**Kick-off: corded robotic pool cleaner**

Owners of private in-ground pools want the floor, walls and waterline cleaned without brushing by hand. We need a mid-priced robot for pools up to 15 m long and 4 m deep. Plan for 30,000 a year.

**Supply.** It runs from our existing poolside box: 30 V DC, 150 W at most. The box's floating cable is 18.3 m long and 6 mm in diameter, with three cores for ground, power and data.

**Cleaning**
- Scrub and vacuum the floor, climb the walls and reach the waterline.
- Travel at 7.5 m/min or more.
- Filter at least 13 m³/h and hold back particles of 0.15 mm.
- Hold 4 litres of debris, up to 1.1 kg wet.

**Handling**
- Mass in air, drained: 7.5 kg at most.
- It must fit a storage bay 450 mm long, 400 mm wide and 330 mm high.
- One person lifts it out while it is still full of water. Allow 120 N at the hand. The water must then run out by itself.
- Dropped into the pool, it must settle on its running side.
- The owner empties it without tools and without turning it over, and changes worn scrubbing parts without dismantling the machine.

**Safety.** A child's finger must not reach the turning pump through the water outlet. No more than 30 V may enter the pool.

**Environment.** Chlorinated or salted water, strong sun, rough plaster and tile, and sand in everything that turns.

Processes, suppliers and layout are open. I want a verdict on each target, including the ones we miss.

**Design reasoning**

**What the brief means in forces**

- On the deck, full of water, the robot weighs up to 120 N, so each of four wheels carries about 30 N.
- On a wall it must lift only its weight in water, and something must press it on.
- At 4 m the water presses on the motor enclosure with 39 kPa.
- The box gives 5 A for everything.

**1. Tracks, driven separately**

Four bare wheels touch a wall at four short lines and can hang up on steps. Two tracks grip along the whole wheelbase, and driving them at different speeds steers the robot. The wheelbase is 265 mm. With wheels and cleats that makes 391 mm overall.

**2. A geared step between motor and wheel**

A 37 mm gearmotor gives 1 N·m at 75 rpm. Directly on a wheel that would pull only 17 N a track, at 27 m/min, and the motor's shaft would carry the wheel's load. So a 20-tooth pinion turns a ring of 64 internal teeth in the rear wheel, module 1.5.

- Wheel torque: 1 × 3.2, less losses, is about 2.8 N·m.
- Track pull: 2.8 / 0.058 m = 48 N, part of which the brushes use.
- Speed: 75 / 3.2 = 23.4 rpm. On the track's middle layer, 58.25 mm from the axle, that is 8.6 m/min.
- Tooth stress: 67 N / (7.2 × 1.5 × 0.32) = 19 MPa rated, and 48 MPa at the motor's 2.5 N·m peak. Acetal yields near 65 MPa and takes the peak; tooth life at 19 MPa has to be worked out.

The wheels turn on HDPE bushes over stubs moulded with the chassis. The weight alone, 30 N × 36 mm on the 9.4 mm core, gives 13 MPa at a stub's root. The stretched track's pull comes on top; the stub's cross-shaped fins are there for it, but creep under both loads has to be worked out, and first parts must prove them.

**3. Brushes without motors of their own**

Separate brush motors would add seals and current. Instead each wheel's ring also turns a 20-tooth roller pinion. The four half rollers run at 75 rpm, so the brush tips move at 18.6 m/min, about twice the travel speed, and they scrub. The blades reach 39.5 mm from an axis 38.9 mm above the floor, so each bends by 0.6 mm. The soft mat buttons into slots in its core and is changed in place.

**4. One pump for suction and for grip**

An axial impeller stands upright behind the filter and throws the water up and rearward.

- Free flow: 48.8 mm pitch × 46.7 rev/s × 0.0031 m² = 25 m³/h. Against filter and nozzle I estimate 15 m³/h.
- Jet force: 4.2 kg/s through a mouth of about 1,560 mm² leaves at 2.7 m/s and gives 11 N. About 9 N of that presses the robot onto the surface.

The pump needs nearly all of its motor's rated 0.2 N·m. Three rings and seven vanes guard the outlet, with gaps of 4.8 mm between rings. Under the impeller a second guard, four rings on six spokes, is screwed to the motor cover. Its gaps are 4.8 mm at most.

**5. A canister that lifts out of the top**

A bag behind a belly door would mean turning a wet robot over. The canister stands on the belly inlet under a hinged lid. It has about 450 cm² of 100 micron mesh, so water passes at 4.2 L/s / 0.045 m² = 0.09 m/s. A rubber flap keeps the dirt in when the pump stops.

A separate well round the canister makes the pump draw through the inlet and not through gaps in the covers. Eight windows of 17 × 41 mm in its back drain the robot when it is lifted; suction shuts their flap.

**6. One dry block for everything electric**

Three sealed motors would need three enclosures and wet connectors between them. One block holds both gearmotors end to end, the pump motor and the board. Only three shafts leave it, each through a twin-lip seal 8 × 18 × 6. A 3 mm gasket squeezed to 2.4 mm closes it under 13 screws, and the four that hold the block in the chassis press on it too. Stamped brackets take the gearboxes' torque to the housing.

Current: 2.5 A for the pump and 1.1 A for each track make 4.7 A, or 141 W.

**7. Staying upright**

Two foam floats of 144 cm³ lie high in the flanks and lift 1.4 N each. The flooded robot then weighs an estimated 5 N in water.

**8. The cable at a front corner**

The cable enters through a ribbed sleeve 2.6 mm behind the tracks' outline, so the tracks meet a wall first. It bends at 18 mm radius, three times its diameter. A crimped ferrule takes a pull before the gland does. The cable then runs along the right wall to a gland, a hood with an O-ring and a three-pin plug under the block.

**How the pieces are made**

At 30,000 a year moulds pay for nearly every plastic piece.

- Chassis, motor housing, cover, pump guard and impeller: injection moulded PP-GF30, for stiffness.
- Shell, lid, handle, grille, nozzle and side covers: moulded ASA, which stands the sun.
- Canister, well and duct: moulded PP, which stands the chlorine.
- Wheels and pinions: moulded acetal. Tracks: TPU, moulded as closed loops.
- Brushes and duct seal: moulded TPE. Scraper: extruded TPE, cut to length.
- Mesh and flaps: die cut. Motor brackets: stamped from galvanised steel, since they stay dry.
- Bought: motors, bearings, seals, O-rings, gland, plug, pins and screws. Wet screws and pins are stainless 316.

**Assembly**

1. Press a ball bearing 688 for each drive shaft into the housing. Screw the gearmotors to their brackets. Fit motors, clamp, shaft seals, board and pump guard, then close the block and fit the impeller, plug and hood.
2. Fit scraper, roller bushes and rollers to the chassis.
3. Lower in the block. Its noses drop into open slots.
4. Fix the cable holder and sleeve.
5. Fit roller pinions, drive pinions, wheels, bushes and wheel screws. Stretch on the tracks and snap on hubcaps and side covers.
6. Lay in the floats, then screw on the shell, well and duct.
7. Drop in the canister, set the lid on, screw its hinge bar from behind and clip the grille over the screws.

For service the block leaves upward, once shell, well, duct, tracks, rear wheels and drive pinions are off and the cable is unplugged.

**Check against the brief**

The changes named below are not yet in the model: it still has the lower canister and lid, the handle's thin ends, the weak hinge bar, the well's bare seats, the sharp corners and the untapered shut-offs.

| Target | Verdict |
|---|---|
| 30 V, 150 W | 30 V met: the board only steps it down. 150 W not shown: 141 W for the motors and about 3 W for the board leave 6 W for what the guard under the impeller adds to the pump's draw, which is to be tested; if it adds more, the tracks' current limit must drop |
| 15 m pool | Missed with the box at one end: 15 m and 4 m of depth exceed the cable's 18.3 m. Whether the box may stand beside a long side, or gets a longer cable, is a question to the buyer, still unanswered |
| 4 m depth | To be tested: pressure test of the block |
| 7.5 m/min | Not shown: 8.6 at a full 30 V, but the cable's voltage loss slows the motors. It has to be worked out; if it costs an eighth of the speed, the gearing must be faster |
| Walls and waterline | To be tested: grip depends on the surface |
| 13 m³/h | To be tested: 15 estimated, less what the guard under the impeller and the cable's loss cost. Missed with a loaded filter: 12.5 filtered at most, so the well's seats must be sealed |
| 0.15 mm particles | Met at the mesh: 0.1 mm. Missed by leakage past the well's seats, which must be sealed and then tested |
| 4 litres | Missed: about 3.3 to the rim, 3.9 up to the lid. Before release the canister must grow upward and the lid with it, where the bay leaves 35 mm; how far has to be worked out, and how the lift stays within 120 N with 7 N more water in the canister and some more round it under the lid |
| 1.1 kg of debris | To be tested on the canister's catches |
| 7.5 kg | Not shown: 6.8 estimated, and the changes add to it. The pieces have to be summed again, and the first robot weighed |
| 450 × 400 × 330 mm | Met as drawn: 391 × 362 × about 295. The height is to be checked again with the taller canister and lid |
| 120 N lift | Missed by estimate: the handle's thin ends may reach their lasting strength near 104 N. They must be thickened before release; by how much has to be worked out, with a margin for jerks, and then tested |
| Drains, settles upright | To be tested |
| Emptying | Met: no tools, robot upright |
| Brush change | To be tested: it needs no tools, but the tabs must come free by hand |
| Finger at the outlet | Met: 4.8 mm gaps, under the 5.6 mm of the smallest child's finger probe in IEC 61032 |
| Chlorine, salt, sun, sand | To be tested: endurance run |
| Mid price | Not costed: pieces, moulds and assembly have to be priced |

**Trade-offs and open points**

- The well has no gaskets, and its walls give under suction. I estimate that 1% of the flow bypasses a clean filter and a sixth bypasses a loaded one, which is then due for emptying. That filters at most 12.5 of 15 m³/h, so the seats must get gaskets before release.
- With the canister out, a hand gets below the duct. The control stops a pump that runs in air, but only after about 5 s, so the manual says to switch off first. That isn't enough, so the fixed guard under the impeller keeps fingers out. It covers over a quarter of the water's way in, and its cost in flow and in motor torque has to be tested.
- The hinge bar may yield at about 25 N on the tip of the open lid. A hand easily pushes that hard, so the bar must be thickened; the size is still to be calculated.
- First parts must also prove the latch under its spring, the roller caps' push fit, the moulded bearing seats, and the right-hand screws on the right side's pinions and rollers.
- The large mouldings still have sharp inside corners, and the moulds of grille and impeller shut off along the pull. Before moulds are cut, the corners need radii and the shut-offs a taper.

design.py (build123d, millimetres) builds the pieces and their assembly, and ends with product, the parts list, where each made piece names the folder of its shop programs. Its other words: bodies: what moves as one, the first standing still; joins: how the copies of a body hold; joints: a tree, each at 0 in the pose drawn; after: joints that move first; holds_by: the pair that keeps a setting, or hand, or load; stops: copies that meet at the end of a range; couples: gears, screws, belts and cables; rolls: how it runs on the floor; springs: their two ends; cables: drawn only; order: each copy with the way it comes from, and how far; show: about six seconds of the product at work; comes_out: pulls right out; along: threaded on before the wire is fixed; in_place: wound, tied or threaded where it sits; yearly: how many are made in a year; spec: the ratings, loads, sizes and flows of such a product; drives: what moves each axis; tools: tool points with their payload. Part 1 of 4:

FILE: design.py
"""Tracked, corded robotic pool cleaner: two track drives, four half rollers, one pump, a top-loading canister."""

from functools import cache
from math import acos, atan2, cos, degrees, hypot, pi, radians, sin, tan

from build123d import *


# ---------------------------------------------------------------- sizes
# x is to the robot's right, y forward, z up.
DRAFT = 0.7
TAPER = 0.01  # of journals and their bores, a side
WALL = 3
THIN_WALL = 2.5
PILOT_D, CLEAR_D, BOSS_D = 2.8, 4.0, 8  # for thread-forming screws of 3.5
PILOT_DEPTH = 11.5
SCREW_L, WASHER_T = 13, 0.8
VENT_D = 3.5  # lets the air out of a hollow

# running gear
WHEELBASE = 265
AXLE_Y = WHEELBASE / 2
WHEEL_R = 56.5
TRACK_T, TRACK_RIB_H, TRACK_RIBS = 3.5, 3, 46
AXLE_Z = WHEEL_R + TRACK_T + TRACK_RIB_H
TRACK_X, TRACK_W = 160.5, 39
GUIDE_W, GUIDE_H = 4, 3  # rib inside the track
LUG_W, TRACK_LUGS, WHEEL_POCKETS, TRACK_SHORT = 6, 54, 22, 2  # the lugs carry the drive; the track is so much short at each end, a stretch of 0.9%
WHEEL_RIBS = 24
WHEEL_WEB_X = 170.5  # floor of the hubcap's recess
HUBCAP_R, HUBCAP_X = 33, 181
BEAD_R, BEAD_W, GATE_FLAT = 33.9, 1.4, 33.2
JOURNAL_D, STUB_D, STUB_END_X = 20, 15, 158
DRUM_R, DRUM_END_X = 59, 139.5
COVER_X, COVER_CLIP_Y, CLIP_CATCH_X = 175, 45, 121.9
COVER_HALF = WHEEL_R - GUIDE_H - 0.7
COVER_RIB_ZS, TENON_W, TENON_L = (-34, 34), 16, 4.5

# wet gears
MODULE, BACKLASH, GEAR_W = 1.5, 0.3, 8
RING_TEETH, DRIVE_TEETH, ROLLER_TEETH = 64, 20, 20
RING_X = 132
PINION_X = RING_X - 0.8
MESH_ANGLE = 47  # the roller lies this far under the level of its axle, the drive pinion opposite
ROLLER_REACH = MODULE * (RING_TEETH - ROLLER_TEETH) / 2
DRIVE_REACH = MODULE * (RING_TEETH - DRIVE_TEETH) / 2
MESH_COS, MESH_SIN = cos(radians(MESH_ANGLE)), sin(radians(MESH_ANGLE))
ROLLER_Y, ROLLER_Z = AXLE_Y + ROLLER_REACH * MESH_COS, AXLE_Z - ROLLER_REACH * MESH_SIN
DRIVE_Y, DRIVE_Z = -AXLE_Y + DRIVE_REACH * MESH_COS, AXLE_Z + DRIVE_REACH * MESH_SIN

# rollers
ROLLER_L, ROLLER_X, CAP_T = 114, 63, 1.5
CORE_R, MAT_T, BRUSH_R = 22, 2.5, 39.5  # two rows of blades stand on the floor, which bends each by 0.6 as it passes under the axis
BRUSH_BORE_R = CORE_R - 0.45  # stretched by 2% on its core
BLADE_ROWS, BLADE_PITCH, BLADE_TIP, BLADE_ROOT, BLADE_T = 16, 53, 34, 41, 1.8
BLADE_CLOCK = MESH_ANGLE - 45
PEG_XS, PEG_D = (-51, 0, 51), 3
TAB_XS, TAB_L, TAB_T, MAT_SLIT = (-31, 0, 31), 22, 2, 1.2  # barbed tabs on both edges of the mat
FLOOD_HOLES, FLOOD_D, FLOOD_R = 6, 7, 14  # in both ends of a core, so that it fills with water
PLUG_AF, PLUG_L = 12, 10  # hexagon that drives a roller
ROLLER_JOURNAL_D, ROLLER_BUSH_D, ROLLER_PIN_D = 15, 19, 10
SUPPORT_R = 28
SUPPORT_SCREW_Y, SUPPORT_PEG_Y, SUPPORT_SEAT_Z = ROLLER_Y - 37, ROLLER_Y - 8, ROLLER_Z + 14.5

# chassis
BELLY_Z, CHASSIS_TOP_Z = 14, 131
SIDE_X, CHEEK_X, END_Y = 124.5, 121.3, 159
ARCH_R, SHELF_T = BRUSH_R + 4.5, 3.2
ARCH_TOP_Z = ROLLER_Z + ARCH_R + WALL
INLET_Y, INLET_Z, INLET_HALF, INLET_LONG, INLET_BEVEL = 50, 38, 58, 14, 2
SHELL_FEET, FOOT_T = [(x, y) for x in (-102, 102) for y in (-15, 85)], 2.9
FLOAT_X, FLOAT_Y, FLOAT_L, FLOAT_PEG_Y = 134, 22, 84, 28
SCRAPER_Y, SCRAPER_L = INLET_Y - 28, 180

# cable entry
CABLE_D, CABLE_X, CABLE_Z = 6, 115, 92.6
SLEEVE_Y, SLEEVE_Z, SLEEVE_L, SLEEVE_BARB_Z = 184.5, 121, 44, -6  # behind the tracks' outline
ELBOW_D, ELBOW_R = 13, 3 * CABLE_D
HOLDER_SCREWS, HOLDER_SEAT_Z, HOLDER_T = [(103.5, y) for y in (130, 150)], 94.5, 4
HOLDER_TAIL_Y, HOLDER_HEEL_X = 124, 92
FERRULE_D, FERRULE_L = 9, 12  # crimped on the cable; it bears on the holder's tail

# Shell and lid part on a plane that falls toward the front; they are drawn on it and leave their moulds square to it.
SEAM_Z, SEAM_TILT = 222, 9
SEAM = Pos(0, 0, SEAM_Z) * Rot(-SEAM_TILT, 0, 0)
LEVEL = SEAM.inverse()
# Rings of the skin: height at y = 0, fall in degrees, rear, front, half width, fullness at the rear and at the front, and how much the front is bowed back toward its corners.
SEAM_RING = (SEAM_Z, SEAM_TILT, -144, 162, 124, 5, 6.8)
BAND_RING = (211.5, SEAM_TILT, -148, 168, 130, 4.6, 6.1)
STEP_RING = (209, SEAM_TILT, -151, 171, 133, 4.5, 5.8, 0)
BELT_RING = (140, 0, -177, 185, 168, 4.6, 4.3, 1)
FOOT_RING = (60, 0, -192.5, 183, 171, 4.6, 4.1)
LID_RINGS = [(SEAM_Z + 0.5, SEAM_TILT, -144, 162, 124, 5, 6.8), (241, 7, -138.5, 151, 115, 4.9, 6), (259, 4.6, -128, 132, 99, 4.7, 5.2)]
CROWN_RING = (260.5, 4.6, -119, 122, 91, 4.7, 5.2)
SKIRT_SIDE = (152, CHASSIS_TOP_Z + 0.5)
REAR_SKIRT = [(94, 89, 14), (128, 121, 40)]
FRONT_SKIRT = [(95, 75.5, 12), (122, 116, 20)]
RECESS_DEPTH = 2.2
# Panel in each flank: y and z of its floor, and of the outer edge of its bevel.
RECESS = [(106, 178, 110, 188), (60, 186, 61, 196), (0, 196, 1, 206), (-55, 205, -54, 215), (-95, 210, -95, 221), (-113, 211, -115, 222),
          (-120, 205, -126, 213), (-119, 193, -126, 193), (-113, 179, -119, 176), (-101, 168, -105, 163), (-80, 163, -81, 157),
          (-35, 161, -35, 155), (20, 161, 20, 155), (75, 161, 75, 155), (105, 161, 108, 155), (114, 169, 121, 170)]
# Hand pocket: height, back wall, half width, corner radius.
POCKET = [(222, 130, 91, 16), (190, 129.5, 89, 16), (160, 128, 87, 18), (137, 132, 83, 22), (120, 149, 76, 26), (110, 172, 67, 28), (105, 192, 58, 28)]
WELL = [(-112, -132, 36), (112, -132, 36), (112, 119, 16), (-112, 119, 16)]
LIP_H, DECK_VENTS, LID_VENTS = 2.8, [(-96, 143), (96, 143)], [(-2.2, 66.6), (2.2, 66.6), (0, 70.4)]
CATCH_W, CATCH_TOP, CATCH_H = 38, -4.6, 10
HANDLE_TOP, HANDLE_LOW_Z, HANDLE_PROUD, HANDLE_SUNK, HANDLE_GAP = -13, 147, 0.9, 1.3, 0.5  # its ends lie in a seat in the flanks
HANDLE_LIPS, HANDLE_HOLLOW, HOLLOW_HALF, HANDLE_FLARE = 2.2, 5.1, 128, 1.8  # across the front its edges stand forward and its face is hollowed
GRIP_BACK, GRIP_LOW, BAY_PITCH = 3.8, -43, 31.6  # 30 for the fingers behind the grip
TAIL_X, TAIL_W, TAIL_END, TAIL_HEEL = 103, 18, 125, 155.5
HANDLE_SCREWS = [(s * TAIL_X, y) for s in (1, -1) for y in (131, 149)]
GRILLE_Z, GRILLE_Y, GRILLE_LEAN, GRILLE_T = 192, -162, 14, 1.8
GRILLE = Location(Plane((0, GRILLE_Y, GRILLE_Z), x_dir=(1, 0, 0), z_dir=(0, -cos(radians(GRILLE_LEAN)), sin(radians(GRILLE_LEAN)))))
GRILLE_EDGE = [(-102, -36), (102, -36), (91, 35), (-91, 35)]
SLOT_XS, SLOT_WS = (0, 14, 27.5, 40, 51.5, 63, 73), (13.6, 13.4, 12.8, 12, 11.2, 9.5, 7)
GRILLE_CLIP_X, GRILLE_CLIP_DEPTH = 94.5, 16.5
SLOT_ROWS, SLOT_PITCH, SLOT_LOW, GRILLE_DIMPLE = 9, 6.3, -25.5, 0.5
TOP = Pos(0, 0, CROWN_RING[0]) * Rot(-CROWN_RING[1], 0, 0)
NOZZLE_Y, NOZZLE_HALF, NOZZLE_LONG, PLINTH_H = -65, 53, 29, 2
# Rings of the nozzle's hood, outside and inside: height, fall, rear, front, half width.
SPOUT = [(264.4, 4.6, -94.2, -35.6, 46), (267.6, 3.9, -93.8, -40, 38.8), (272.8, 2.9, -93.2, -44, 34.8), (278.8, 2, -92.3, -48.5, 32.3),
         (286, 1, -91, -55, 29.3), (293, 0, -89.5, -63, 24.5), (297, 0, -88.5, -70, 17)]
SPOUT_ROOM = [(261.5, 0, -94.4, -37.5, 41), (270, 0, -92.8, -43.5, 35), (277.5, 0, -91.3, -49, 32), (285.3, 0, -89.7, -56, 28.5), (291.3, 0, -88.4, -63.6, 23.8), (295.3, 0, -87.5, -70.5, 16.5)]
THROAT_HALF, THROAT_LONG, THROAT_DEPTH = 35, 24, 9
AIR_WAY_D, AIR_WAY_DEPTH = 8, 9  # under the nozzle's flange; the air in the lid leaves by the nozzle
LID_OPENS, HINGE_Y, HINGE_Z = 95, -136, -14  # on the seam's plane
ARM_X, ARM_W, ARM_RIB, ARM_WEB, ARM_NOTCH_Y = 66, 20, 2.9, 2.4, -138
ARM_SEAT, ARM_REAR, ARM_FRONT, ARM_KNEE, ARM_T, KNUCKLE_R = 22, -117, -90, -113, 9, 5
ARM_GROOVE_XS = [s * (ARM_W - ARM_RIB) / 4 for s in (1, -1)]
ARM_PEG_D, ARM_PEG_Y = 3.4, -104  # two pegs locate each arm for welding
INNER_WALL = [(-116, -136, 52), (116, -136, 52), (116.5, 137, 28), (-116.5, 137, 28)]  # in the lid, over the well's lip
HINGE_PIN_D, HINGE_PIN_L = 5, 32
HINGE_SCREW_X, HINGE_SCREW_Z, HINGE_TAB_Y, HINGE_TAB_T = 49, -31.5, HINGE_Y - KNUCKLE_R, 2.6  # the bar is screwed from behind, through the grille's window
HINGE_HEEL = 9  # bar and tab bear on each other so far under the screw
PLATE_HALF, PLATE_REAR, HAND_WALL_Y, HAND_HALF = 41.5, 102, 128.4, 90.4
PLATE_SCREW, PLATE_SEAT = (17, 111), 29.5
LATCH_Y, LATCH_Z, LATCH_TURNS, LATCH_HALF = 131, 25, 11, 12  # on the seam's plane
SPRING_D, SPRING_WIRE, LATCH_HOLE_D = 6, 0.7, 2.97
SPRING_Y, SPRING_Z, SPRING_L, LATCH_PIN_L = 115, 34.5, 14, 32

# canister
CAN_RIM_Z, CAN_RIM_TILT, COLLAR_H = 226, 5.5, 12.5  # the rim falls toward the front, like the lid's crown
RIM = Pos(0, 0, CAN_RIM_Z) * Rot(-CAN_RIM_TILT, 0, 0)
CAN_HALF, CAN_FOOT_HALF, CAN_KNEE_Z, CAN_FLOOR_Z = 100, 70, 184, INLET_Z
CAN_REAR, CAN_NAPE, CAN_FOOT_REAR = -75, (-64, 168), INLET_Y - 26  # the back stands steep over its nape
CAN_FRONT, CAN_CHIN, CAN_FOOT_FRONT = 107.8, (79, 147), INLET_Y + 25  # the nose overhangs the front wall from its chin
CAN_WALL, CAN_CORNER, NOTCH_R = 2.2, 7, 46
CAN_LIP, CAN_LIP_H, BAND_LOW_Z, BAND_TOP_Z = 4.4, 3.4, 156.4, 173
CAN_MOUTH_Y, COLLAR_PROUD, RIM_W, PLUG_DEPTH, FIN_H = 67.5, 1.9, 6.2, 6, 3.5
NOSE_Y, NOSE_Z, NOSE_R = 61.3, 169, 44  # the round hood over the nose
CAN_GRIP_HALF, CAN_GRIP_REAR, CAN_GRIP_FRONT, CAN_GRIP_Z = 77, 78, 103, 222
CAN_CATCH_Y, CAN_CATCH_Z, CAN_CATCH_W, CAN_CATCH_H, CAN_LIFT = 33, 199.5, 15, 8.5, 220
MESH_T, MESH_LAP, MESH_PLAY = 0.5, 2.5, 0.4
FLAP_T, DRAIN_FLAP_T, FLAP_HOLE_D = 2, 1, 3.2
RISER_Z, FLAP_PEGS, FLAP_PEG_Y = 60, (-48, 0, 48), INLET_Y - INLET_LONG - 2
FLAP_PEG_D, STAKE_D, STAKE_H = 3.3, 6, 1

# filter well
# Its rings: height, half width, front.
FILTER_RINGS = [(BELLY_Z + WALL, 96, INLET_Y + 32), (BAND_LOW_Z - 0.3, 103.2, 108.2), (222, 103.8, 113)]
FILTER_FOOT_Y, FILTER_KNEE, FILTER_REAR, FILTER_WALL = INLET_Y - 40, (-54.7, 124), -108, 2.2
FILTER_SCREWS, FILTER_SEAT_Z = [(x, FILTER_FOOT_Y - 11) for x in (-60, 60)], 20.2
FILTER_BAY_Z = CHASSIS_TOP_Z + 6.5
FRONT_STEPS = [(86.5, BELLY_Z), (87.8, 92), (95.5, 92), (96.4, FILTER_BAY_Z), (130, FILTER_BAY_Z)]  # y and z; steps stiffen the front and the back against the suction
BACK_STEP = [(20, 45), (-21.5, 45), (-22.5, 100), (20, 100)]
FLOOR_REAR, FLOOR_FRONT = SCRAPER_Y - 4, INLET_Y + 22.2  # its floor is open between these, for scraper and funnel
LAP_R, LAP_BEVEL, HEAD_HOLE_D = 39.5, 1.5, 7.4  # its ledge on the motor cover's flange
SILL_W, BAR_RIB_W, BAR_RIB_T, POST_ROOM_D = 9.5, 7.5, 2, 14.2  # inside the drain's wall; the widths include the wall
ROOF_Z, ROOF_FRONT = 214, -67
STAY_XS, STAY_T, STAY_H = (20, 92), 2.4, 4  # under the duct's roof
DRAIN_PITCH, DRAIN_WINDOW, DRAIN_PEG_Z, DRAIN_PEG_L = 22, (17, 41), ROOF_Z - 7, 2.2

# motor block and pump
BLOCK_LOW_Z, BLOCK_Z, BLOCK_TOP_Z, FLANGE_T = 69.5, 136.4, 153, 4.4
BLOCK_HALF, BLOCK_REAR, BLOCK_FRONT = 118.5, -137, -68
FLANGE_W, GASKET_SQUEEZED = 13, 2.4
MOTOR_FACE_X, MOTOR_R, MOTOR_L, MOTOR_OFFSET = 110.5, 18.5, 80, 7
MOTOR_Y, MOTOR_Z = DRIVE_Y + MOTOR_OFFSET * MESH_COS, DRIVE_Z + MOTOR_OFFSET * MESH_SIN
FACE_HOLE_R, FACE_HOLE_DEPTH = 15.5, 6  # the 37 mm gearbox has six M3 on a circle of 31; two are used
FACE_SCREWS = [(FACE_HOLE_R * cos(radians(MESH_ANGLE + turn)), FACE_HOLE_R * sin(radians(MESH_ANGLE + turn))) for turn in (-30, 90)]
BRACKET_Z, BRACKET_T, BRACKET_HALF, BRACKET_FOOT, BRACKET_EAR = 112, 1.2, 18.4, 1, 3.8
BRACKET_HOLE_D, FACE_CLEAR_D = 3.8, 3.3
SHAFT_D, SHAFT_FLAT, NOSE_D = 8, 3, 24
TAB_R, LEAD_D, LEAD_BOW_Z = 12.3, 1.6, 137
BEARING_X, SEAL_X, SEAL_SEAT_R = 118, 123, 8.875
HUB_END_X, CRADLE_XS = 147.2, (36, 90)
PUMP_Y, PUMP_R, PUMP_L, PUMP_FACE_Z, PUMP_SCREW_X = -63, 26, 85, 165, 19
PUMP_PAD_Z = PUMP_FACE_Z + WALL + 1.2
PUMP_RING_SEAT, GLAND_RING_SEAT = (7.6, 1.15), (14.5, 0.75)  # bore and depth for the O-rings 4 x 1.5 and 12 x 1
TOWER_R = 30.5
BLOCK_SCREWS = [(0, -146), *[(s * x, y) for s in (-1, 1) for x, y in ((44, -146), (110, -146), (127.5, -88), (110, -59), (52, -59), (26, -33))]]
BLOCK_PEGS = [(22, -146), (-127.5, -118)]
BLOCK_MOUNTS = [(x, y) for x in (-80, 80) for y in (-146, -59)]
CLAMP_Z, CLAMP_X, CLAMP_REACH = BRACKET_Z + BRACKET_T, 103, 24.3
CLAMP_SCREWS = [(x, MOTOR_Y + y) for x in (-CLAMP_X, CLAMP_X) for y in (-CLAMP_REACH, CLAMP_REACH)]
BOARD_Z, BOARD_T, BOARD_Y, BOARD_HALF, BOARD_LONG = 122.5, 1.6, -104, 80, 26
BOARD_HOLE_D, VH_PITCH, XH_PITCH = 3.7, 3.96, 2.5  # JST VH and XH headers
BOARD_HOLES = [(x, y) for x in (-75, 75) for y in (-21, 21)]
LEAD_BAY = [(-33, -96, 4), (33, -96, 4), (33, -60, 0), (-33, -60, 0)]  # in clamp and board, for the pump motor and the leads
HEADERS = {"power": (50, -86), "right": (22, -104), "left": (-22, -104), "pump": (0, -104)}
SOCKET_AT, HOOD_Z, GLAND_X, GLAND_Z = (50, -87.5), 59.5, 19, -17
SOCKET_D, SOCKET_L, SOCKET_NUT_H = 12, 6, 2.5
HOOD_EAR, HOOD_TURN = 17.5, 125
HOOD_SCREWS = [(s * HOOD_EAR * cos(radians(HOOD_TURN)), s * HOOD_EAR * sin(radians(HOOD_TURN))) for s in (1, -1)]
DUCT_Z, DUCT_TOP_Z, DUCT_R, DUCT_SCREW = 186, 229.5, 32, (38, -35)
COLLAR_Z = DUCT_TOP_Z + 1.5  # where the lid's collar meets the duct's seal
SPIGOT_R, SPIGOT_Z, SPIGOT_BEAD = 39.5, 223.5, 0.6  # for the duct's seal
IMPELLER_Z, IMPELLER_H, TIP_GAP, BLADES, BLADE_SWEEP = 192, 16, 1.2, 3, 90
INTAKE_Z, INTAKE_RS, INTAKE_SPOKES = 184, (8.8, 15.2, 21.6, 28), 6  # guard under the impeller; its rings are 1.6 wide and leave gaps of 4.8
INTAKE_SCREWS = [(0, PUMP_Y + 18.4), (0, PUMP_Y - 18.4)]
FOIL_RISE, FOIL_T, FOIL_EDGE = 12.2, 2.8, 1.1  # an impeller blade's face is a screw surface; its back is arched, from thin edges to a thick middle


# ---------------------------------------------------------------- shapes that many pieces use
def grown(points, by):
    """The polygon moved outward; a third number is a corner's radius."""
    spots = [Vector(p[0], p[1]) for p in points]
    turn = 1 if sum(a.cross(b).Z for a, b in zip(spots, spots[1:] + spots[:1])) > 0 else -1
    out = []
    for k, p in enumerate(points):
        a, b = (spots[k] - spots[k - 1]).normalized(), (spots[(k + 1) % len(spots)] - spots[k]).normalized()
        moved = spots[k] + Vector(a.Y + b.Y, -a.X - b.X) * (turn * by / (1 + a.dot(b)))
        convex = 1 if a.cross(b).Z * turn > 0 else -1
        out.append((moved.X, moved.Y, max(p[2] + convex * by, 0.3) if len(p) > 2 and p[2] else 0))
    return out


def outline(points, on=Plane.XY):
    """A closed wire through the corners, each rounded by its third number."""
    spots, corners = [Vector(p[0], p[1]) for p in points], []
    for k, p in enumerate(points):
        a, b = (spots[k - 1] - spots[k]).normalized(), (spots[(k + 1) % len(spots)] - spots[k]).normalized()
        radius, half = p[2] if len(p) > 2 else 0, acos(max(-1, min(1, a.dot(b)))) / 2
        if radius:
            leg = radius / tan(half)
            corners.append([spots[k] + a * leg, spots[k] + (a + b).normalized() * (radius / sin(half) - radius), spots[k] + b * leg])
        else:
            corners.append([spots[k]])
    edges = []
    for this, following in zip(corners, corners[1:] + corners[:1]):
        this, following = ([on.from_local_coords(p) for p in c] for c in (this, following))
        if len(this) == 3:
            edges.append(Edge.make_three_point_arc(*this))
        edges.append(Edge.make_line(this[-1], following[0]))
    return Wire(edges)


def rect(x0, x1, y0, y1, radius=0):
    x0, x1, y0, y1 = *sorted((x0, x1)), *sorted((y0, y1))
    return [(x0, y0, radius), (x1, y0, radius), (x1, y1, radius), (x0, y1, radius)]


def rounded(points, radius):
    return [(p[0], p[1], radius) for p in points]


def both_sides(points):
    """A half outline and its mirror image about the second axis."""
    return [*points, *[(-p[0], *p[1:]) for p in points[::-1] if p[0]]]


def prism(points, start, end, draft=0.0, on=Plane.XY):
    """The outline at start, drawn to end; it narrows on the way by the draft."""
    first = outline(points, on.offset(start))
    if not draft:
        return Solid.extrude(Face(first), on.z_dir * (end - start))
    return Solid.make_loft([first, outline(grown(points, -abs(end - start) * tan(radians(draft))), on.offset(end))], ruled=True)


def pin(at, way, d, length, draft=DRAFT):
    """A round boss or hole that narrows from its root."""
    on = Plane(at, z_dir=way)
    return Solid.make_cone(d / 2, d / 2 - length * tan(radians(draft)), length, on) if draft else Solid.make_cylinder(d / 2, length, on)


def turned(points, about=Axis.X):
    """A profile of (place along the axis, radius) revolved about x or z."""
    on = Plane.XY if about == Axis.X else Plane((0, 0, 0), x_dir=(0, 0, 1), z_dir=(0, 1, 0))
    return Solid.revolve(Face(outline(points, on)), 360, about)


def hexagon(across):
    return [(across / 2 / cos(pi / 6) * cos(k * pi / 3), across / 2 / cos(pi / 6) * sin(k * pi / 3)) for k in range(6)]


def flatted(start, end, play=0.0, on=Plane.XY):
    """A motor shaft's end with its two flats, or the hole that takes it."""
    r = SHAFT_D / 2 + play
    return pin(on.origin + on.z_dir * start, on.z_dir, 2 * r, end - start, 0) & prism(rect(-9, 9, -SHAFT_FLAT - play, SHAFT_FLAT + play), start - 1, end + 1, on=on)


def gear(teeth, start, end, thicker, tip, root):
    """Involute teeth of 20 degrees about x, one of them on +y; tip and root in modules."""
    pitch_r = MODULE * teeth / 2
    base_r, tip_r, root_r = pitch_r * cos(radians(20)), pitch_r + tip * MODULE, pitch_r - root * MODULE
    low_r = max(base_r + 0.02, root_r)

    def half(r):
        return (pi * MODULE / 2 + thicker) / 2 / pitch_r + tan(radians(20)) - radians(20) - tan(acos(base_r / r)) + acos(base_r / r)

    def spot(r, angle):
        return Vector(start, r * cos(angle), r * sin(angle))

    edges, radii = [], (low_r, (low_r + tip_r) / 2, tip_r)
    for k in range(teeth):
        mid, step = 2 * pi * k / teeth, 2 * pi / teeth
        rise, fall = [spot(r, mid - half(r)) for r in radii], [spot(r, mid + half(r)) for r in radii[::-1]]
        gap = [fall[-1], spot(low_r, mid + step - half(low_r))]
        if low_r > root_r:
            gap[1:1] = [spot(root_r, mid + half(low_r) + 0.012), spot(root_r, mid + step - half(low_r) - 0.012)]
        edges += [Edge.make_three_point_arc(*rise), Edge.make_line(rise[-1], fall[0]), Edge.make_three_point_arc(*fall)]
        edges += [Edge.make_line(a, b) for a, b in zip(gap, gap[1:])]
    return Solid.extrude(Face(Wire(edges)), (end - start, 0, 0))


def snap_arm(root, length, width, thick, catch, barb=0.6, on=Plane.XY, splay=-1):
    """An arm that hangs down z with its outer face at x = root; the barb's catch lies that far down and points outward."""
    way, lean = (1 if root > 0 else -1), tan(radians(DRAFT))
    side = [(0, 0), (splay * catch * lean, -catch), (barb, -catch - 0.05), (barb, -catch - 0.6), (-0.6, -length), (-thick + length * lean, -length), (-thick, 0)]
    across = Plane(on.origin, x_dir=on.x_dir, z_dir=-on.y_dir)
    arm = prism([(root + way * u, v) for u, v in side], -width, width, on=across)
    return arm & prism(rect(root - 9, root + 9, -width / 2, width / 2), 0, -length - 1, 1, on)


def post(x, y, foot, top, d=12):
    """A tall screw post, and what cores it out from below and pilots it from above."""
    shoulder, flare = top - PILOT_DEPTH - 2, (top - foot) * tan(radians(1))
    solid = turned([(foot, 0), (foot, d / 2 + flare), (shoulder + 1, d / 2), (shoulder + 2, BOSS_D / 2 + 0.2), (top, BOSS_D / 2), (top, 0)], Axis.Z)
    hollows = [pin((x, y, shoulder - 1), DOWN, d - 4.4, shoulder - foot + 5, -1), pilot((x, y, top), DOWN)]
    return Pos(x, y) * solid, hollows


def pilot(at, way, depth=PILOT_DEPTH):
    return pin(Vector(at) - Vector(way) * 0.1, way, PILOT_D + 0.1, depth + 0.1, 0.6)


UP, DOWN, RIGHT, LEFT, AHEAD, BACK = (0, 0, 1), (0, 0, -1), (1, 0, 0), (-1, 0, 0), (0, 1, 0), (0, -1, 0)
ACROSS = Plane.YZ  # outlines in y and z, drawn along x
ALONG = Plane((0, 0, 0), x_dir=(1, 0, 0), z_dir=BACK)  # outlines in x and z, drawn toward the rear
HALF_TURN = Rot(0, 0, 180)
CUT = Mode.SUBTRACT


def mirrored(shape, about=Plane.YZ):
    return [shape, shape.mirror(about)]


# ---------------------------------------------------------------- shell, handle and grille
def closed_spline(points):
    return Wire([Edge.make_spline([Vector(p) for p in points], periodic=True, parameters=list(range(len(points) + 1)))])


def ring_points(row, inset=0.0, sink=0.0, start=0):
    z, fall, rear, front, half, n_rear, n_front, bow_front = (*row, 0)[:8]
    points = []
    for k in range(start, start + 40):
        c, s = sin(k * pi / 20), cos(k * pi / 20)
        n, bow, r = (n_front, bow_front, 1) if s > 0 else (n_rear, 0, 1)
        for _ in range(20 if bow else 1):
            r *= (abs(r * c) ** (n - bow) + abs(r * s) ** (n + bow)) ** (-1 / n)
        y = (front + rear) / 2 + r * s * ((front - rear) / 2 - inset * 1.03)
        points.append((r * c * (half - inset * 1.1), y, z - sink - y * tan(radians(fall))))
    return points


def ring(row, inset=0.0, sink=0.0, start=0):
    """One outline of the skin on the seam's axes, moved in by inset and down by sink; it starts at the front, or at the rear with 20."""
    return LEVEL * closed_spline(ring_points(row, inset, sink, start))


def between(first, second, share):
    return [a + (b - a) * share for a, b in zip(first, second)]


@cache
def skin(inset=0.0):
    """The shell as a solid body from the deck to below the skirt, or the same so far inside."""
    top = between(SEAM_RING, BAND_RING, inset / (SEAM_Z - BAND_RING[0]))
    rings = [ring(top, inset), ring(BAND_RING, inset, inset / 2), ring(STEP_RING, inset, inset / 2), ring(BELT_RING, inset), ring(FOOT_RING, inset, inset)]
    return Solid.make_loft(rings, ruled=True)


@cache
def flank(inset=0.0):
    """The skin's main slope alone, from a little over the step to a little under the belt."""
    reach = 0.1 + inset / 100
    return Solid.make_loft([ring(between(STEP_RING, BELT_RING, share), inset) for share in (-reach, 1 + reach)], ruled=True)


def recess(inset, depth):
    """The shallow panel in the right flank, with its bevel."""
    slope = SEAM * flank(inset)

    def on_flank(y, z, out):
        return max(p.X for p, _ in slope.find_intersection_points(Axis((0, y, z), RIGHT))) + out, y, z

    floor, edge = [on_flank(*p[:2], -depth * (1.2 if p[0] > -110 else 1.55) - 0.3) for p in RECESS], [on_flank(*p[2:], 0.25) for p in RECESS]
    sections = [[(70, *p[1:]) for p in floor], floor, edge, [(200, *p[1:]) for p in edge]]
    return LEVEL * Solid.make_loft([closed_spline(s) for s in sections], ruled=True) - flank(inset + depth)


@cache
def pocket(grow=0.0):
    """The hand's way down behind the handle and out at the front."""
    wires = []
    for k, (z, back, half, radius) in enumerate(POCKET):
        above, below = POCKET[max(k - 1, 0)], POCKET[min(k + 1, len(POCKET) - 1)]
        lean = atan2(below[1] - above[1], above[0] - below[0])
        wide = half + grow * (1 + sin(lean) / 3)
        wires.append(outline([(-wide, back - grow * cos(lean), radius + grow), (wide, back - grow * cos(lean), radius + grow), (wide, 240), (-wide, 240)],
                             Plane.XY.offset(z - grow * sin(lean))))
    return LEVEL * Solid.make_loft(wires)


def under_skirt(rise=0.0):
    """All that lies under the shell's lower edge."""
    halves = [prism(both_sides([*edge, (*SKIRT_SIDE, 30), (300, SKIRT_SIDE[1]), (300, -80)]), 0, far, on=ALONG) for edge, far in ((REAR_SKIRT, 330), (FRONT_SKIRT, -330))]
    relief = prism([(CABLE_X - 12, CABLE_Z - 8), (CABLE_X - 6.5, CABLE_Z + 10), (CABLE_X + 4, CABLE_Z + 14), (CABLE_X + 4, CABLE_Z - 8)], -150, -200, on=ALONG)  # for the cable holder
    return [LEVEL * Pos(0, 0, rise) * half for half in (halves[0], halves[1] + relief)]


def under_well(rise=0.0):
    """The well's wall ends on the chassis' posts, and is cut away over the motor block."""
    return LEVEL * Pos(0, 0, rise) * prism([(200, CHASSIS_TOP_Z), (-38, CHASSIS_TOP_Z), (-85, 270), (-220, 270), (-220, 40), (200, 40)], -130, 130, on=ACROSS)


def sunk_behind(points):
    """An outline on the grille's axes, drawn into the shell; its lower edges rise, as the shell's slide leaves along the seam."""
    rise = 24 * tan(radians(GRILLE_LEAN - SEAM_TILT + 1))
    deep = [(x, y + rise * (y < 0), r) for x, y, r in grown(points, -0.3)]
    return Solid.make_loft([outline(points, Plane.XY.offset(2)), outline(deep, Plane.XY.offset(-22))], ruled=True)


def grille_window():
    return sunk_behind(both_sides([(86, -32.5, 5), (86, -9.5), (GRILLE_CLIP_X + 0.4, -9), (GRILLE_CLIP_X + 0.4, 7), (86, 8), (86, 30, 5)]))


def handle_outline(grow=0.0, rise=0.0, notched=True, low=HANDLE_LOW_Z):
    """The handle as seen from the side, with the notch at its ends."""
    _, y, z = (SEAM * Pos(0, 97, HANDLE_TOP + rise)).position
    far, cut = 260, [(117, 160.5, 8), (115, 178, 8)] * notched
    side = [(y, z), (far, z - (far - y) * tan(radians(SEAM_TILT))), (far, low), (83.5 - (159.5 - low) * 0.12, low), (83.5, 159.5), *cut, (92.3, 182)]
    return LEVEL * prism(grown(side, grow), -220, 220, on=ACROSS)


def handle_seat(inset, grow, rise):
    """The seat for the handle's ends, so deep in the flanks; it runs out upward in the step and downward under the belt, so that the handle slides in from the front."""
    rings = [Pos(0, 0, 14) * ring(STEP_RING, inset + 0.7, 0, 20), *[ring(between(STEP_RING, BELT_RING, share), inset, 0, 20) for share in (0, 0.5, 1)], ring(BELT_RING, inset - 8, 20, 20)]
    return handle_outline(grow, rise, False, 128) - Solid.make_loft(rings, ruled=True)


@cache
def behind_grip(forward=0.0):
    """All that lies behind the grip, whose back follows the bow of the front."""
    step = ring(STEP_RING, 0, 0, 20)
    return Solid.make_loft([Pos(0, forward - GRIP_BACK, 6) * step, Pos(0, forward - GRIP_BACK - 1, -40) * step], ruled=True)


def front_slots():
    """Windows for the latch's hook and for the handle's two tails, which lie behind the pocket's side walls."""
    inner, top = TAIL_X - TAIL_W / 2 - 0.9, HANDLE_TOP + 0.7
    slot = prism(rect(TAIL_X - 22, TAIL_X + TAIL_W / 2 + 0.9, GRIP_LOW - 0.9, top, 1), -192, 2 - TAIL_HEEL, 0.55, ALONG)
    slot -= behind_grip(-0.5) & prism(rect(70, inner, GRIP_LOW - 3, top + 2), -193, -150, -1, ALONG)
    return [prism(rect(-CATCH_W / 2, CATCH_W / 2, CATCH_TOP - CATCH_H, CATCH_TOP + 0.1, 1), -137, -125, DRAFT, ALONG), *mirrored(slot)]


def arm_notches(grow=0.0):
    """The hinge arms rise through them, and stop on their rear edges."""
    half = ARM_W / 2 + 0.6
    return mirrored(prism(grown(rect(ARM_X - half, ARM_X + half, ARM_NOTCH_Y, -125, 1), grow), 0.3, -WALL - 0.5, 3))


def hinge_tab():
    """The right tab for the hinge bar, which hangs from the deck between two gussets."""
    x, low = HINGE_SCREW_X, HINGE_SCREW_Z - HINGE_HEEL - 0.5
    tab = prism(grown(rect(x - 6.6, x + 6.6, HINGE_TAB_Y - HINGE_TAB_T, HINGE_TAB_Y), (low - HINGE_SCREW_Z) * TAPER), low, -1, -0.55)
    side = prism([(HINGE_TAB_Y - 1, -1), (HINGE_TAB_Y - 1, low + 1), (HINGE_TAB_Y - 9, -19), (HINGE_TAB_Y - 9, -1)], x - 9, x + 9, on=ACROSS)
    gussets = [prism(rect(x + s * 4.8, x + s * 6.2, -160, -130), low, -1, -0.55) & side for s in (1, -1)]
    return (tab + gussets) & skin(WALL / 2)


def make_shell():
    pull = Vector(0, tan(radians(SEAM_TILT)), 1)
    clip_rib = prism(rect(GRILLE_CLIP_X + 0.15, GRILLE_CLIP_X + 3, -170, -120), -12, -66, 0.55) & LEVEL * GRILLE * prism(rect(80, 110, -30, 60), 0, -GRILLE_CLIP_DEPTH)
    room = skin(WALL) - pocket(THIN_WALL) - mirrored(recess(WALL, 1.6)) - handle_seat(WALL + 1.2, 2.5, 6) - mirrored(clip_rib)
    with BuildPart() as shell:
        add(skin())
        add([pocket(), *mirrored(recess(0, RECESS_DEPTH))], mode=CUT)
        add(handle_seat(HANDLE_SUNK + HANDLE_GAP, HANDLE_GAP, 3), mode=CUT)
        add(room, mode=CUT)
        add(under_skirt(), mode=CUT)
        # canister well with its lip
        add(prism(grown(WELL, THIN_WALL), -1, -120, DRAFT) - under_well())
        add(prism(grown(WELL, THIN_WALL), -0.5, LIP_H, 5) & prism([(-100, -1), (-92, 4), (200, 4), (200, -1)], -130, 130, on=ACROSS))
        add(prism(WELL, 4, -125, DRAFT) - under_well(-1) + prism(WELL, 4, -4, DRAFT), mode=CUT)
        add(arm_notches(), mode=CUT)
        for x, y in SHELL_FEET:
            foot = Face(outline(rect(x * 0.93, x * 1.1, y - 8, y + 8, 2), Plane.XY.offset(CHASSIS_TOP_Z)))
            add(LEVEL * Solid.extrude(foot, pull * FOOT_T))
            add(LEVEL * pin(Vector(x, y, CHASSIS_TOP_Z + 1.5) + pull * 3, -pull, 4.8, 6, 0), mode=CUT)
        # bosses for the handle
        add([pin((x, y, -1), DOWN, BOSS_D, -1 - HANDLE_TOP) for x, y in HANDLE_SCREWS])
        add([pilot((x, y, HANDLE_TOP), UP, 11) for x, y in HANDLE_SCREWS], mode=CUT)
        # air vents in the deck, latch window, grille seat
        add([pin((x, y, 1), DOWN, 2.5, 5, 0) for x, y in DECK_VENTS], mode=CUT)
        add(front_slots(), mode=CUT)
        add(LEVEL * GRILLE * sunk_behind(rounded(GRILLE_EDGE, 10)) - flank(GRILLE_T), mode=CUT)
        add(LEVEL * GRILLE * grille_window(), mode=CUT)
        add(mirrored(hinge_tab() - pin((HINGE_SCREW_X, HINGE_TAB_Y + 1, HINGE_SCREW_Z), BACK, CLEAR_D, 5, 0)))
    return shell.part


@cache
def handle_skin(out, lips):
    """A face of the handle, so far outside the flank. Across the front it comes forward at the top edge, is hollowed under it, and flares to the lower lip."""
    rings, lip = [], 0.83
    for share in (-0.08, 0.48, 1.04):
        sag = 4 * HANDLE_HOLLOW * share * (lip - share) / lip**2 - HANDLE_FLARE * share / lip
        points = [(LEVEL * Pos(p)).position for p in ring_points(between(STEP_RING, BELT_RING, share), -out, 0, 20)]
        rings.append(closed_spline([(x, y + lips - sag * cos(pi / 2 * min(abs(x) / HOLLOW_HALF, 1) ** 2) ** 2, z) for x, y, z in points]))
    return Solid.make_loft(rings)


def tail_side(top):
    return [(TAIL_END - (top - HANDLE_TOP + 7) * tan(radians(4)), top), (TAIL_END, HANDLE_TOP - 7), (TAIL_HEEL, GRIP_LOW), (200, GRIP_LOW), (200, top)]


def make_handle():
    inner, outer, low, top = TAIL_X - TAIL_W / 2, TAIL_X + TAIL_W / 2, GRIP_LOW - 1, HANDLE_TOP + 1
    # the grip is a channel, open downward and ribbed; at each end a deep tail reaches into the shell
    half = BAY_PITCH / 2 - 0.9
    bays = [prism(rect(k * BAY_PITCH - half, k * BAY_PITCH + half, 150, 205), low, HANDLE_TOP - 3.5, DRAFT) for k in (-2.5, -1.5, -0.5, 0.5, 1.5, 2.5)]
    hollow = Pos(0, THIN_WALL, 0) * Solid.make_loft([Pos(0, y, z) * ring(STEP_RING, 0, 0, 20) for y, z in ((-GRIP_BACK - 0.1, 6), (-GRIP_BACK - 0.9, -40))], ruled=True)
    grip = prism(rect(-inner - 1.5, inner + 1.5, 150, 204), GRIP_LOW, top) - behind_grip() - [bay - hollow for bay in bays]
    tail = prism(tail_side(top), inner - 1, outer + 1, on=ACROSS) & prism([(inner, low), (outer - 0.4, low), (outer, top), (inner + 0.4, top)], -120, -205, on=ALONG)
    tail -= prism(rect(inner + 3.2, outer - 3.2, 120, 205), low, HANDLE_TOP - WALL, DRAFT)
    with BuildPart() as handle:
        add(handle_skin(HANDLE_PROUD, HANDLE_LIPS) & handle_outline())
        add((handle_skin(-HANDLE_SUNK, HANDLE_LIPS - 1) & handle_outline(0.5)) - [grip, *mirrored(tail)], mode=CUT)
        add([pin((x, y, top), DOWN, CLEAR_D, 5, 0) for x, y in HANDLE_SCREWS], mode=CUT)
    return handle.part


def grille_slots(through):
    """Nine rows of trapezoid slots; the top row and the two outer columns are blind."""
    slots, floor = [], on_grille(GRILLE_DIMPLE)
    for row in range(SLOT_ROWS):
        for column in range(1 - len(SLOT_XS), len(SLOT_XS)):
            if (row < SLOT_ROWS - 1 and abs(column) < 5) == through:
                x, y = SLOT_XS[abs(column)] * (1 if column > 0 else -1), SLOT_LOW + row * SLOT_PITCH
                half, high = SLOT_WS[abs(column)] / 2, (2.1, 1.7, 1.2)[max(abs(column) - 4, 0)] * (-1) ** (row + column)
                slant = abs(high) * 0.95
                slot = prism([(x - half, y - high), (x + half, y - high), (x + half - slant, y + high), (x - half + slant, y + high)], 3, -9)
                if not through:
                    at, normal = max(floor.find_intersection_points(Axis((x, y, 0), UP)), key=lambda hit: hit[0].Z)
                    slot = slot.split(Plane(at, z_dir=normal))
                slots.append(slot)
    return slots


def on_grille(inset):
    return GRILLE.inverse() * SEAM * flank(inset)


def grille_notch():
    return prism(rect(GRILLE_CLIP_X, 110, -7.5, 7.5), 3, -20)


def make_grille():
    edge, root = rounded(GRILLE_EDGE, 10), 5.7
    with BuildPart() as grille:
        add(sunk_behind(grown(edge, -0.35)) & on_grille(0))
        add(prism([(-74, 30.5), (-55, 28.6), (55, 28.6), (74, 30.5)], 3, -9) - on_grille(GRILLE_DIMPLE), mode=CUT)
        add(prism(grown(edge, 1), 3, -23) & on_grille(GRILLE_T), mode=CUT)
        add(grille_slots(True) + grille_slots(False) + mirrored(grille_notch()), mode=CUT)
        add(mirrored(snap_arm(GRILLE_CLIP_X, GRILLE_CLIP_DEPTH - root + 4.5, 12, 1.6, GRILLE_CLIP_DEPTH - root + 0.1, 1.2, Plane.XY.offset(-root), 1)))
    return grille.part


# ---------------------------------------------------------------- lid, latch and hinge
@cache
def lid_body(inset=0.0, start=0):
    low, middle, crease = LID_RINGS
    top = ring(crease, inset * 0.55, inset * 0.85, start)
    band = Solid.make_loft([ring(low, inset, inset * 0.3, start), ring(middle, inset * 0.85, inset * 0.45, start), top])
    return band + Solid.make_loft([top, ring(CROWN_RING, inset * 0.3, inset, start)], ruled=True)


@cache
def lid_solid(inset=0.0, start=0):
    """The lid with the dish in its top and the nozzle's plinth."""
    floor = Plane((0, 0, -3.8), x_dir=(1, 0, 0), z_dir=(0, 0.024, 1))
    dish = Solid.make_loft([outline(rect(-70, 70, -104, 102, 30), floor), outline(rect(-85, 85, -110, 120, 44), Plane.XY.offset(0.3))], ruled=True)
    seat = rect(-NOZZLE_HALF, NOZZLE_HALF, NOZZLE_Y - NOZZLE_LONG, NOZZLE_Y + NOZZLE_LONG, 12)
    plinth = prism(grown(seat, 9 - inset * 0.45), -4.5, PLINTH_H, 48)
    sunk = LEVEL * TOP * Pos(0, 0, -inset)
    return lid_body(inset, start) - sunk * dish + sunk * plinth

def hand_room(grow=0.0):
    """The hand pocket carries on up into the lid."""
    return prism(grown(rect(-HAND_HALF, HAND_HALF, HAND_WALL_Y, 200, 15), grow), -3, 55, 0.55 if grow <= 0 else -0.55)


def lid_cutouts(grow=0.0):
    """The opening for the hand at the front, and the relief over the hinge."""
    hand = LEVEL * prism(grown(both_sides([(98, 180), (80, 220.5, 10)]), grow), -120, -220, on=ALONG) & hand_room(-0.25)
    corners = prism([(HINGE_Y + 9, 0.3), (HINGE_Y - 21, 3), (HINGE_Y - 21, -3), (HINGE_Y + 9, -3)], -130, 130, on=ACROSS)
    return [hand, prism(grown(both_sides([(74, -3), (66, 4, 3)]), grow), 137, 190, on=ALONG), corners]


def plate_window(grow, low, front=200):
    return prism(grown(both_sides([(PLATE_HALF - 2, PLATE_REAR - 0.4, 9), (PLATE_HALF + 2, front)]), grow), 52, low, 3)


NOZZLE_AT = (LEVEL * TOP * Pos(0, NOZZLE_Y, PLINTH_H)).position
COLLAR_Y = (LEVEL * Pos(0, PUMP_Y, COLLAR_Z)).position.Y
RIB_REAR, RIB_FRONT = ((LEVEL * RIM * Pos(0, y, 0)).position.Y for y in (CAN_REAR + 0.5, CAN_MOUTH_Y - 3.5))
THROAT = rect(-THROAT_HALF, THROAT_HALF, NOZZLE_AT.Y - THROAT_LONG, NOZZLE_AT.Y + THROAT_LONG, 17)
THROAT_Z = NOZZLE_AT.Z - THROAT_DEPTH
NOZZLE_PEG = (LEVEL * TOP * Pos(44, NOZZLE_Y + 14, PLINTH_H + 1)).position  # locates the nozzle


def above(z):
    return LEVEL * prism(rect(-200, 200, -200, 200), z, 330)


def air_ways():
    """Two windows at the roof, where the rib meets the collar, join the lid's three rooms; a notch opens them into the throat."""
    x = (NOTCH_R**2 - (RIB_REAR - COLLAR_Y) ** 2) ** 0.5 - 1
    window = pin((x, RIB_REAR, NOZZLE_AT.Z + 2), DOWN, AIR_WAY_D, AIR_WAY_DEPTH + 2, 3)
    rear = NOZZLE_AT.Y - THROAT_LONG
    return [*mirrored(window), prism(rect(-3.3, 3.3, rear - 3.6, rear + 1.4), NOZZLE_AT.Z + 2, THROAT_Z - 1, 3)]


def arm_root():
    """A frame under the roof, to which the right hinge arm is welded; a rib ties it to the rib round the canister's mouth."""
    root, top = rect(ARM_X - ARM_W / 2 + 0.1, ARM_X + ARM_W / 2 - 0.1, ARM_REAR, ARM_FRONT), ARM_SEAT + 14
    frame = prism(root, ARM_SEAT, top, -1) - prism(grown(root, -1.7), ARM_SEAT - 1, top + 1, 1)
    tie = prism(rect(ARM_X - 0.8, ARM_X + 0.8, ARM_REAR + 1, RIB_REAR + 0.3), ARM_SEAT, top, -1)
    return frame + [tie, *[pin((ARM_X + x, ARM_PEG_Y, ARM_SEAT - ARM_WEB - 0.6), UP, ARM_PEG_D - 0.1, 17, -1) for x in ARM_GROOVE_XS]]


def make_lid():
    mouth = rect(1 - CAN_HALF, CAN_HALF - 1, RIB_REAR, RIB_FRONT, 5)
    # rib that closes the canister's mouth and keeps it down, collar over the pump duct, throat under the nozzle
    rib = prism(grown(mouth, 1.4), 55, -10, 0.6) - prism(grown(mouth, -0.6), -11, 56, 0.6)
    collar = rect(-NOTCH_R, NOTCH_R, COLLAR_Y - NOTCH_R, COLLAR_Y + NOTCH_R, NOTCH_R - 0.2)
    bore, sleeve = prism(grown(collar, -2), -11, 56, 0.6), prism(grown(collar, 0.1), 55, -10, 0.6)
    rims = (rib - LEVEL * under_rim()) + (sleeve & above(COLLAR_Z)) - bore
    inside = [rims, prism(grown(THROAT, 2.3), 45, THROAT_Z, DRAFT), *mirrored(arm_root())]
    # wall behind the hand; from its cheeks an inner wall curves round the front corners and runs down both sides to the hinge
    inner_wall = prism(INNER_WALL, LIP_H + 0.4, 50, -0.55) - prism(grown(INNER_WALL, -1.7), LIP_H, 51, 0.55) - prism(rect(-88, 88, -150, 150), 0, 52, 1)
    inside += [((hand_room(2.1) & prism(rect(-130, 130, 100, 170), 0.9, 54)) + inner_wall) - hand_room()]
    # gussets, and the tray for the latch plate
    gusset = prism([(HAND_WALL_Y - 1.3, 8), (153, 24.5), (153, 50), (HAND_WALL_Y - 1.3, 50)], 40, 50, on=ACROSS) & prism(rect(44.3, 46.7, 110, 170), 55, 0, 0.55)
    inside += mirrored(pin((*PLATE_SCREW, PLATE_SEAT - 1), DOWN, 11.4, 7.5) - pin((*PLATE_SCREW, PLATE_SEAT - 9), UP, 7.8, 9 - WALL))
    inside += [plate_window(2.9, PLATE_SEAT - WALL) - hand_room(1)]
    with BuildPart() as lid:
        add(lid_solid())
        add(lid_solid(THIN_WALL) - inside, mode=CUT)
        add(lid_cutouts(), mode=CUT)
        add(rims & prism(rect(-110, 110, -115, -40), 2, -11))  # at the rear, rib and collar reach under the seam
        add(mirrored(gusset & lid_solid(THIN_WALL / 2)))
        add(plate_window(0.8, PLATE_SEAT) + (plate_window(0.8, -1) & prism(rect(-60, 60, PLATE_SCREW[1] + 7, 210), -5, 60)), mode=CUT)
        add([prism(THROAT, 50, THROAT_Z - 1, DRAFT), *mirrored(pin(NOZZLE_PEG, DOWN, 5.3, 2.5, 2))], mode=CUT)
        add(mirrored(pin((*PLATE_SCREW, PLATE_SEAT + 1), DOWN, CLEAR_D, 5, 0)), mode=CUT)
        add([pin((x, y, 50), DOWN, 2.2, 25, 0) for x, y in LID_VENTS], mode=CUT)
        add(air_ways(), mode=CUT)
    return lid.part


def spout(rows):
    """The nozzle's hood before its mouth is cut."""
    return Solid.make_loft([ring((*row, 2.8, 2.8)) for row in rows])


def mouth_side():
    """All that lies beyond the nozzle's mouth, which looks up and to the rear."""
    return LEVEL * prism([(-95, 272), (-54, 301.5), (-54, 330), (-130, 330), (-130, 275)], -70, 70, on=ACROSS)


def nozzle_bore():
    half, front = THROAT_HALF - 2, NOZZLE_AT.Y + THROAT_LONG - 2
    return prism(both_sides([(half, -140), (half, front, 15)]), THROAT_Z - 2, 90, DRAFT)


def make_nozzle():
    seat = rect(-NOZZLE_HALF, NOZZLE_HALF, NOZZLE_Y - NOZZLE_LONG - 1, NOZZLE_Y + NOZZLE_LONG + 1, 12)
    reach = THROAT_HALF - 0.45
    apron = prism(grown(THROAT, -0.45), NOZZLE_AT.Z + 3, THROAT_Z, DRAFT) & prism(rect(-50, 50, NOZZLE_AT.Y + 7.5, 0), NOZZLE_AT.Z + 4, 0, DRAFT)
    with BuildPart() as nozzle:
        add(LEVEL * TOP * prism(seat, PLINTH_H, PLINTH_H + THIN_WALL, 15))
        add([spout(SPOUT), apron, *mirrored(pin(NOZZLE_PEG, DOWN, 5, 2.3, 2))])
        add([(spout(SPOUT_ROOM) & nozzle_bore()) + (nozzle_bore() & prism(rect(-50, 50, NOZZLE_AT.Y, 0), 0, NOZZLE_AT.Z)), mouth_side()], mode=CUT)
        add(mirrored(snap_arm(reach, THROAT_DEPTH + 5, 12, 1.6, THROAT_DEPTH + 1.1, 0.9, Plane((0, NOZZLE_AT.Y, NOZZLE_AT.Z + 1)))))
    return nozzle.part


def make_latch_plate():
    x, y = PLATE_SCREW
    # bosses, lugs for the paddle, seat of the spring and the paddle's stop
    lug = prism([(LATCH_Y - 7, 55), (LATCH_Y - 4.5, LATCH_Z - 4.5, 4), (LATCH_Y + 4.5, LATCH_Z - 4.5, 4), (LATCH_Y + 6, 55)], 0, 20, on=ACROSS)
    lug &= prism(rect(LATCH_HALF + 0.25, LATCH_HALF + 2.7, 100, 160), LATCH_Z - 5, 56, -0.55)
    seat = prism(both_sides([(6, SPRING_Y - 2.2), (6, SPRING_Y + 5), (3.6, SPRING_Y + 5), (3.6, SPRING_Y)]), SPRING_Z - 4, 55, -0.55)
    stop = prism(rect(-6, 6, LATCH_Y + 1, LATCH_Y + 2.8), SPRING_Z, 55, -0.55)
    inside = [*mirrored(pin((x, y, PLATE_SEAT), UP, BOSS_D - 0.3, 20, -DRAFT)), *mirrored(lug), seat, stop]
    inside += mirrored(prism(rect(LATCH_HALF + 7, 50, HAND_WALL_Y - 2.6, HAND_WALL_Y), 55, 0.7, 0.55))
    with BuildPart() as plate:
        add(lid_solid(0, 20) & (plate_window(0.4, 0.6) - lid_cutouts()[0]))
        add((lid_solid(THIN_WALL, 20) & plate_window(2, -1)) - inside, mode=CUT)
        add([*mirrored(pilot((x, y, PLATE_SEAT), UP, 10.5)), pin((-20, LATCH_Y, LATCH_Z), RIGHT, LATCH_HOLE_D, 40, 0)], mode=CUT)
    return plate.part


def make_latch_paddle():
    """About its pivot, on the seam's axes; a finger pulls the blade forward."""
    hook, low = CATCH_TOP - LATCH_Z - 0.55, -37
    face = Plane((0, 7.5, -5), x_dir=(1, 0, 0), z_dir=(0, -cos(radians(SEAM_TILT)), -sin(radians(SEAM_TILT))))
    half = LATCH_HALF - 0.1
    with BuildPart() as paddle:
        add(prism([(-38, 0, 1), (38, 0, 1), (38, -32.5, 7), (-38, -32.5, 7)], 0, THIN_WALL, on=face))
        add(prism([(-2, 13), (1, 13), (1, 2.8), (3.2, 1.5), (7.4, -5.5), (5.2, -7), (2.4, -4), (0, -3.6), (-2, -2.6)], -half, half, on=ACROSS))
        add(pin((-half, 0, 0), RIGHT, 7.6, 2 * half, 0))
        # hook with five ramps that ride over the shell's edge, and the spring's guide
        add(prism(rect(-16, 16, hook - 2.4, hook + 0.15), -10.5, 2.8, DRAFT, ALONG) - prism([(-3, hook - 0.8), (3, hook - 6.8), (-3, hook - 6.8)], -20, 20, on=ACROSS))
        for x in (-14, -7, 0, 7, 14):
            ramp = prism([(-2, hook - 1.5), (3, low + 0.9), (11, low + 0.6), (10.5, hook - 1.5)], -20, 20, on=ACROSS)
            add(ramp & prism(rect(x - 1.1, x + 1.1, -50, 0), -12, 3, DRAFT, ALONG))
        add(pin((0, -1.9, SPRING_Z - LATCH_Z), BACK, 4, SPRING_L - 0.2 - (SPRING_Z - LATCH_Z) * sin(radians(LATCH_TURNS))))
        add(pin((-20, 0, 0), RIGHT, 3.2, 40, 0), mode=CUT)
    return paddle.part


def make_latch_spring():
    with BuildPart() as spring:
        with BuildSketch():
            Circle(SPRING_D / 2)
            Circle(SPRING_D / 2 - SPRING_WIRE, mode=CUT)
        extrude(amount=SPRING_L)
    return spring.part


def arm_side():
    """The hinge arm from the side, about the hinge's axis: knuckle, spoke, knee and the root that widens into the lid. The spoke's top meets the deck when the lid is open."""
    r, seat, rear, front, knee = KNUCKLE_R, ARM_SEAT - HINGE_Z, ARM_REAR - HINGE_Y, ARM_FRONT - HINGE_Y, ARM_KNEE - HINGE_Y
    stop = (HINGE_Y - ARM_NOTCH_Y) * sin(radians(LID_OPENS)) - HINGE_Z * cos(radians(LID_OPENS))
    top = [(rear, seat), (rear - 1.5, stop + 4, 3), (rear - 3.2, stop, 1), (2 * r, stop, 4), (r - 1.5, r, 4), (-r, r, r - 0.3)]
    return [*top, (-r, stop - ARM_T + 0.8, r - 0.4), (knee, stop - ARM_T, 9), (front - 3.5, 15, 14), (front, seat)]


def arm_grooves():
    """They leave three ribs on a web that follows the arm's back, and a plate under its root."""
    (rear, seat), _, (heel, stop, _), *_ = arm_side()
    side = [(-10, -60), (-10, -KNUCKLE_R), (3, -KNUCKLE_R, 3), (KNUCKLE_R + 1.5, stop - ARM_WEB, 2), (heel + 2, stop - ARM_WEB, 2), (rear + ARM_WEB - 1.3, stop + 3, 4), (rear + ARM_WEB, seat - ARM_WEB, 1.2), (60, seat - ARM_WEB), (60, -60)]
    half = (ARM_W - 3 * ARM_RIB) / 4
    return [prism(side, x - 4, x + 4, on=ACROSS) & prism([(x - half - 0.7, -59), (x + half + 0.7, -59), (x + half - 0.25, seat), (x - half + 0.25, seat)], 9, -59, on=ALONG) for x in ARM_GROOVE_XS]


def arm_peg_holes(length):
    return [pin((x, ARM_PEG_Y - HINGE_Y, ARM_SEAT - HINGE_Z - ARM_WEB - 1), UP, ARM_PEG_D + 0.3, length, 0) for x in ARM_GROOVE_XS]


def make_hinge_arm():
    """About the hinge's axis."""
    side = arm_side()
    drafted = grown(side, -0.11)
    with BuildPart() as arm:
        add(Solid.make_loft([outline(points, ACROSS.offset(x)) for points, x in ((drafted, -ARM_W / 2), (side, 0), (drafted, ARM_W / 2))], ruled=True))
        add(arm_grooves(), mode=CUT)
        add([*mirrored(pin((0, 0, 0), RIGHT, HINGE_PIN_D + 0.2, ARM_W / 2 + 1, -0.6)), *arm_peg_holes(5)], mode=CUT)
    return arm.part


HINGE_LUG_X, HINGE_LUG_L = ARM_X - ARM_W / 2 - 0.3, 13


def make_hinge_bar():  # about the hinge's axis; it is pinned between the arms on the bench, and the pins can be driven right through
    back, z, inner = HINGE_TAB_Y - HINGE_Y, HINGE_SCREW_Z - HINGE_Z, HINGE_LUG_X - HINGE_LUG_L
    lean, low, top = tan(radians(0.55)), z - HINGE_HEEL, 4.6
    face = [(back + (low - z) * lean, low), (back + (top - z) * lean, top)]
    with BuildPart() as bar:
        add(prism([*face, (back + 2.7, top), (back + 2.7, low)], -HINGE_LUG_X, HINGE_LUG_X, on=ACROSS))
        add([prism(rect(-half, half, at - 1, at + 1), -back - 2, -3, 0.55, ALONG) for at, half in ((top - 1.05, inner + 1), (z, HINGE_SCREW_X - 2.5))])
        lug = prism([(back + 2, top), (4.4, top - 0.15, 4), (4.4, 0.15 - top, 4), (back + 2, -top)], 0, ARM_X, on=ACROSS)
        add(mirrored(lug & prism(rect(inner, HINGE_LUG_X, -9, 9), -back - 1.9, -5, 0.55, ALONG)))
        add(mirrored(pin((HINGE_SCREW_X, back + 2, z), AHEAD, BOSS_D, PILOT_DEPTH)))
        # two ribs tie each lug to its screw's boss and to the heel
        flanks = prism([(back + 1, 0), (4, 0), (4, -4), (7.9, z + 4), (7.9, z - 2), (back + 6, low), (back + 1, low)], 0, ARM_X, on=ACROSS)
        add([rib for x in (HINGE_SCREW_X - 3, HINGE_SCREW_X + 3) for rib in mirrored(prism(rect(x - 1.5, x + 1.5, low + 0.5, -1), -back - 2, -9, 0.55, ALONG) & flanks)])
        add([*mirrored(pin((inner - 1, 0, 0), RIGHT, HINGE_PIN_D - 0.08, 15, 0)), *mirrored(pilot((HINGE_SCREW_X, back, z), AHEAD))], mode=CUT)
    return bar.part


# ---------------------------------------------------------------- chassis and running gear
AXLES = [(y, AXLE_Z) for y in (-AXLE_Y, AXLE_Y)]
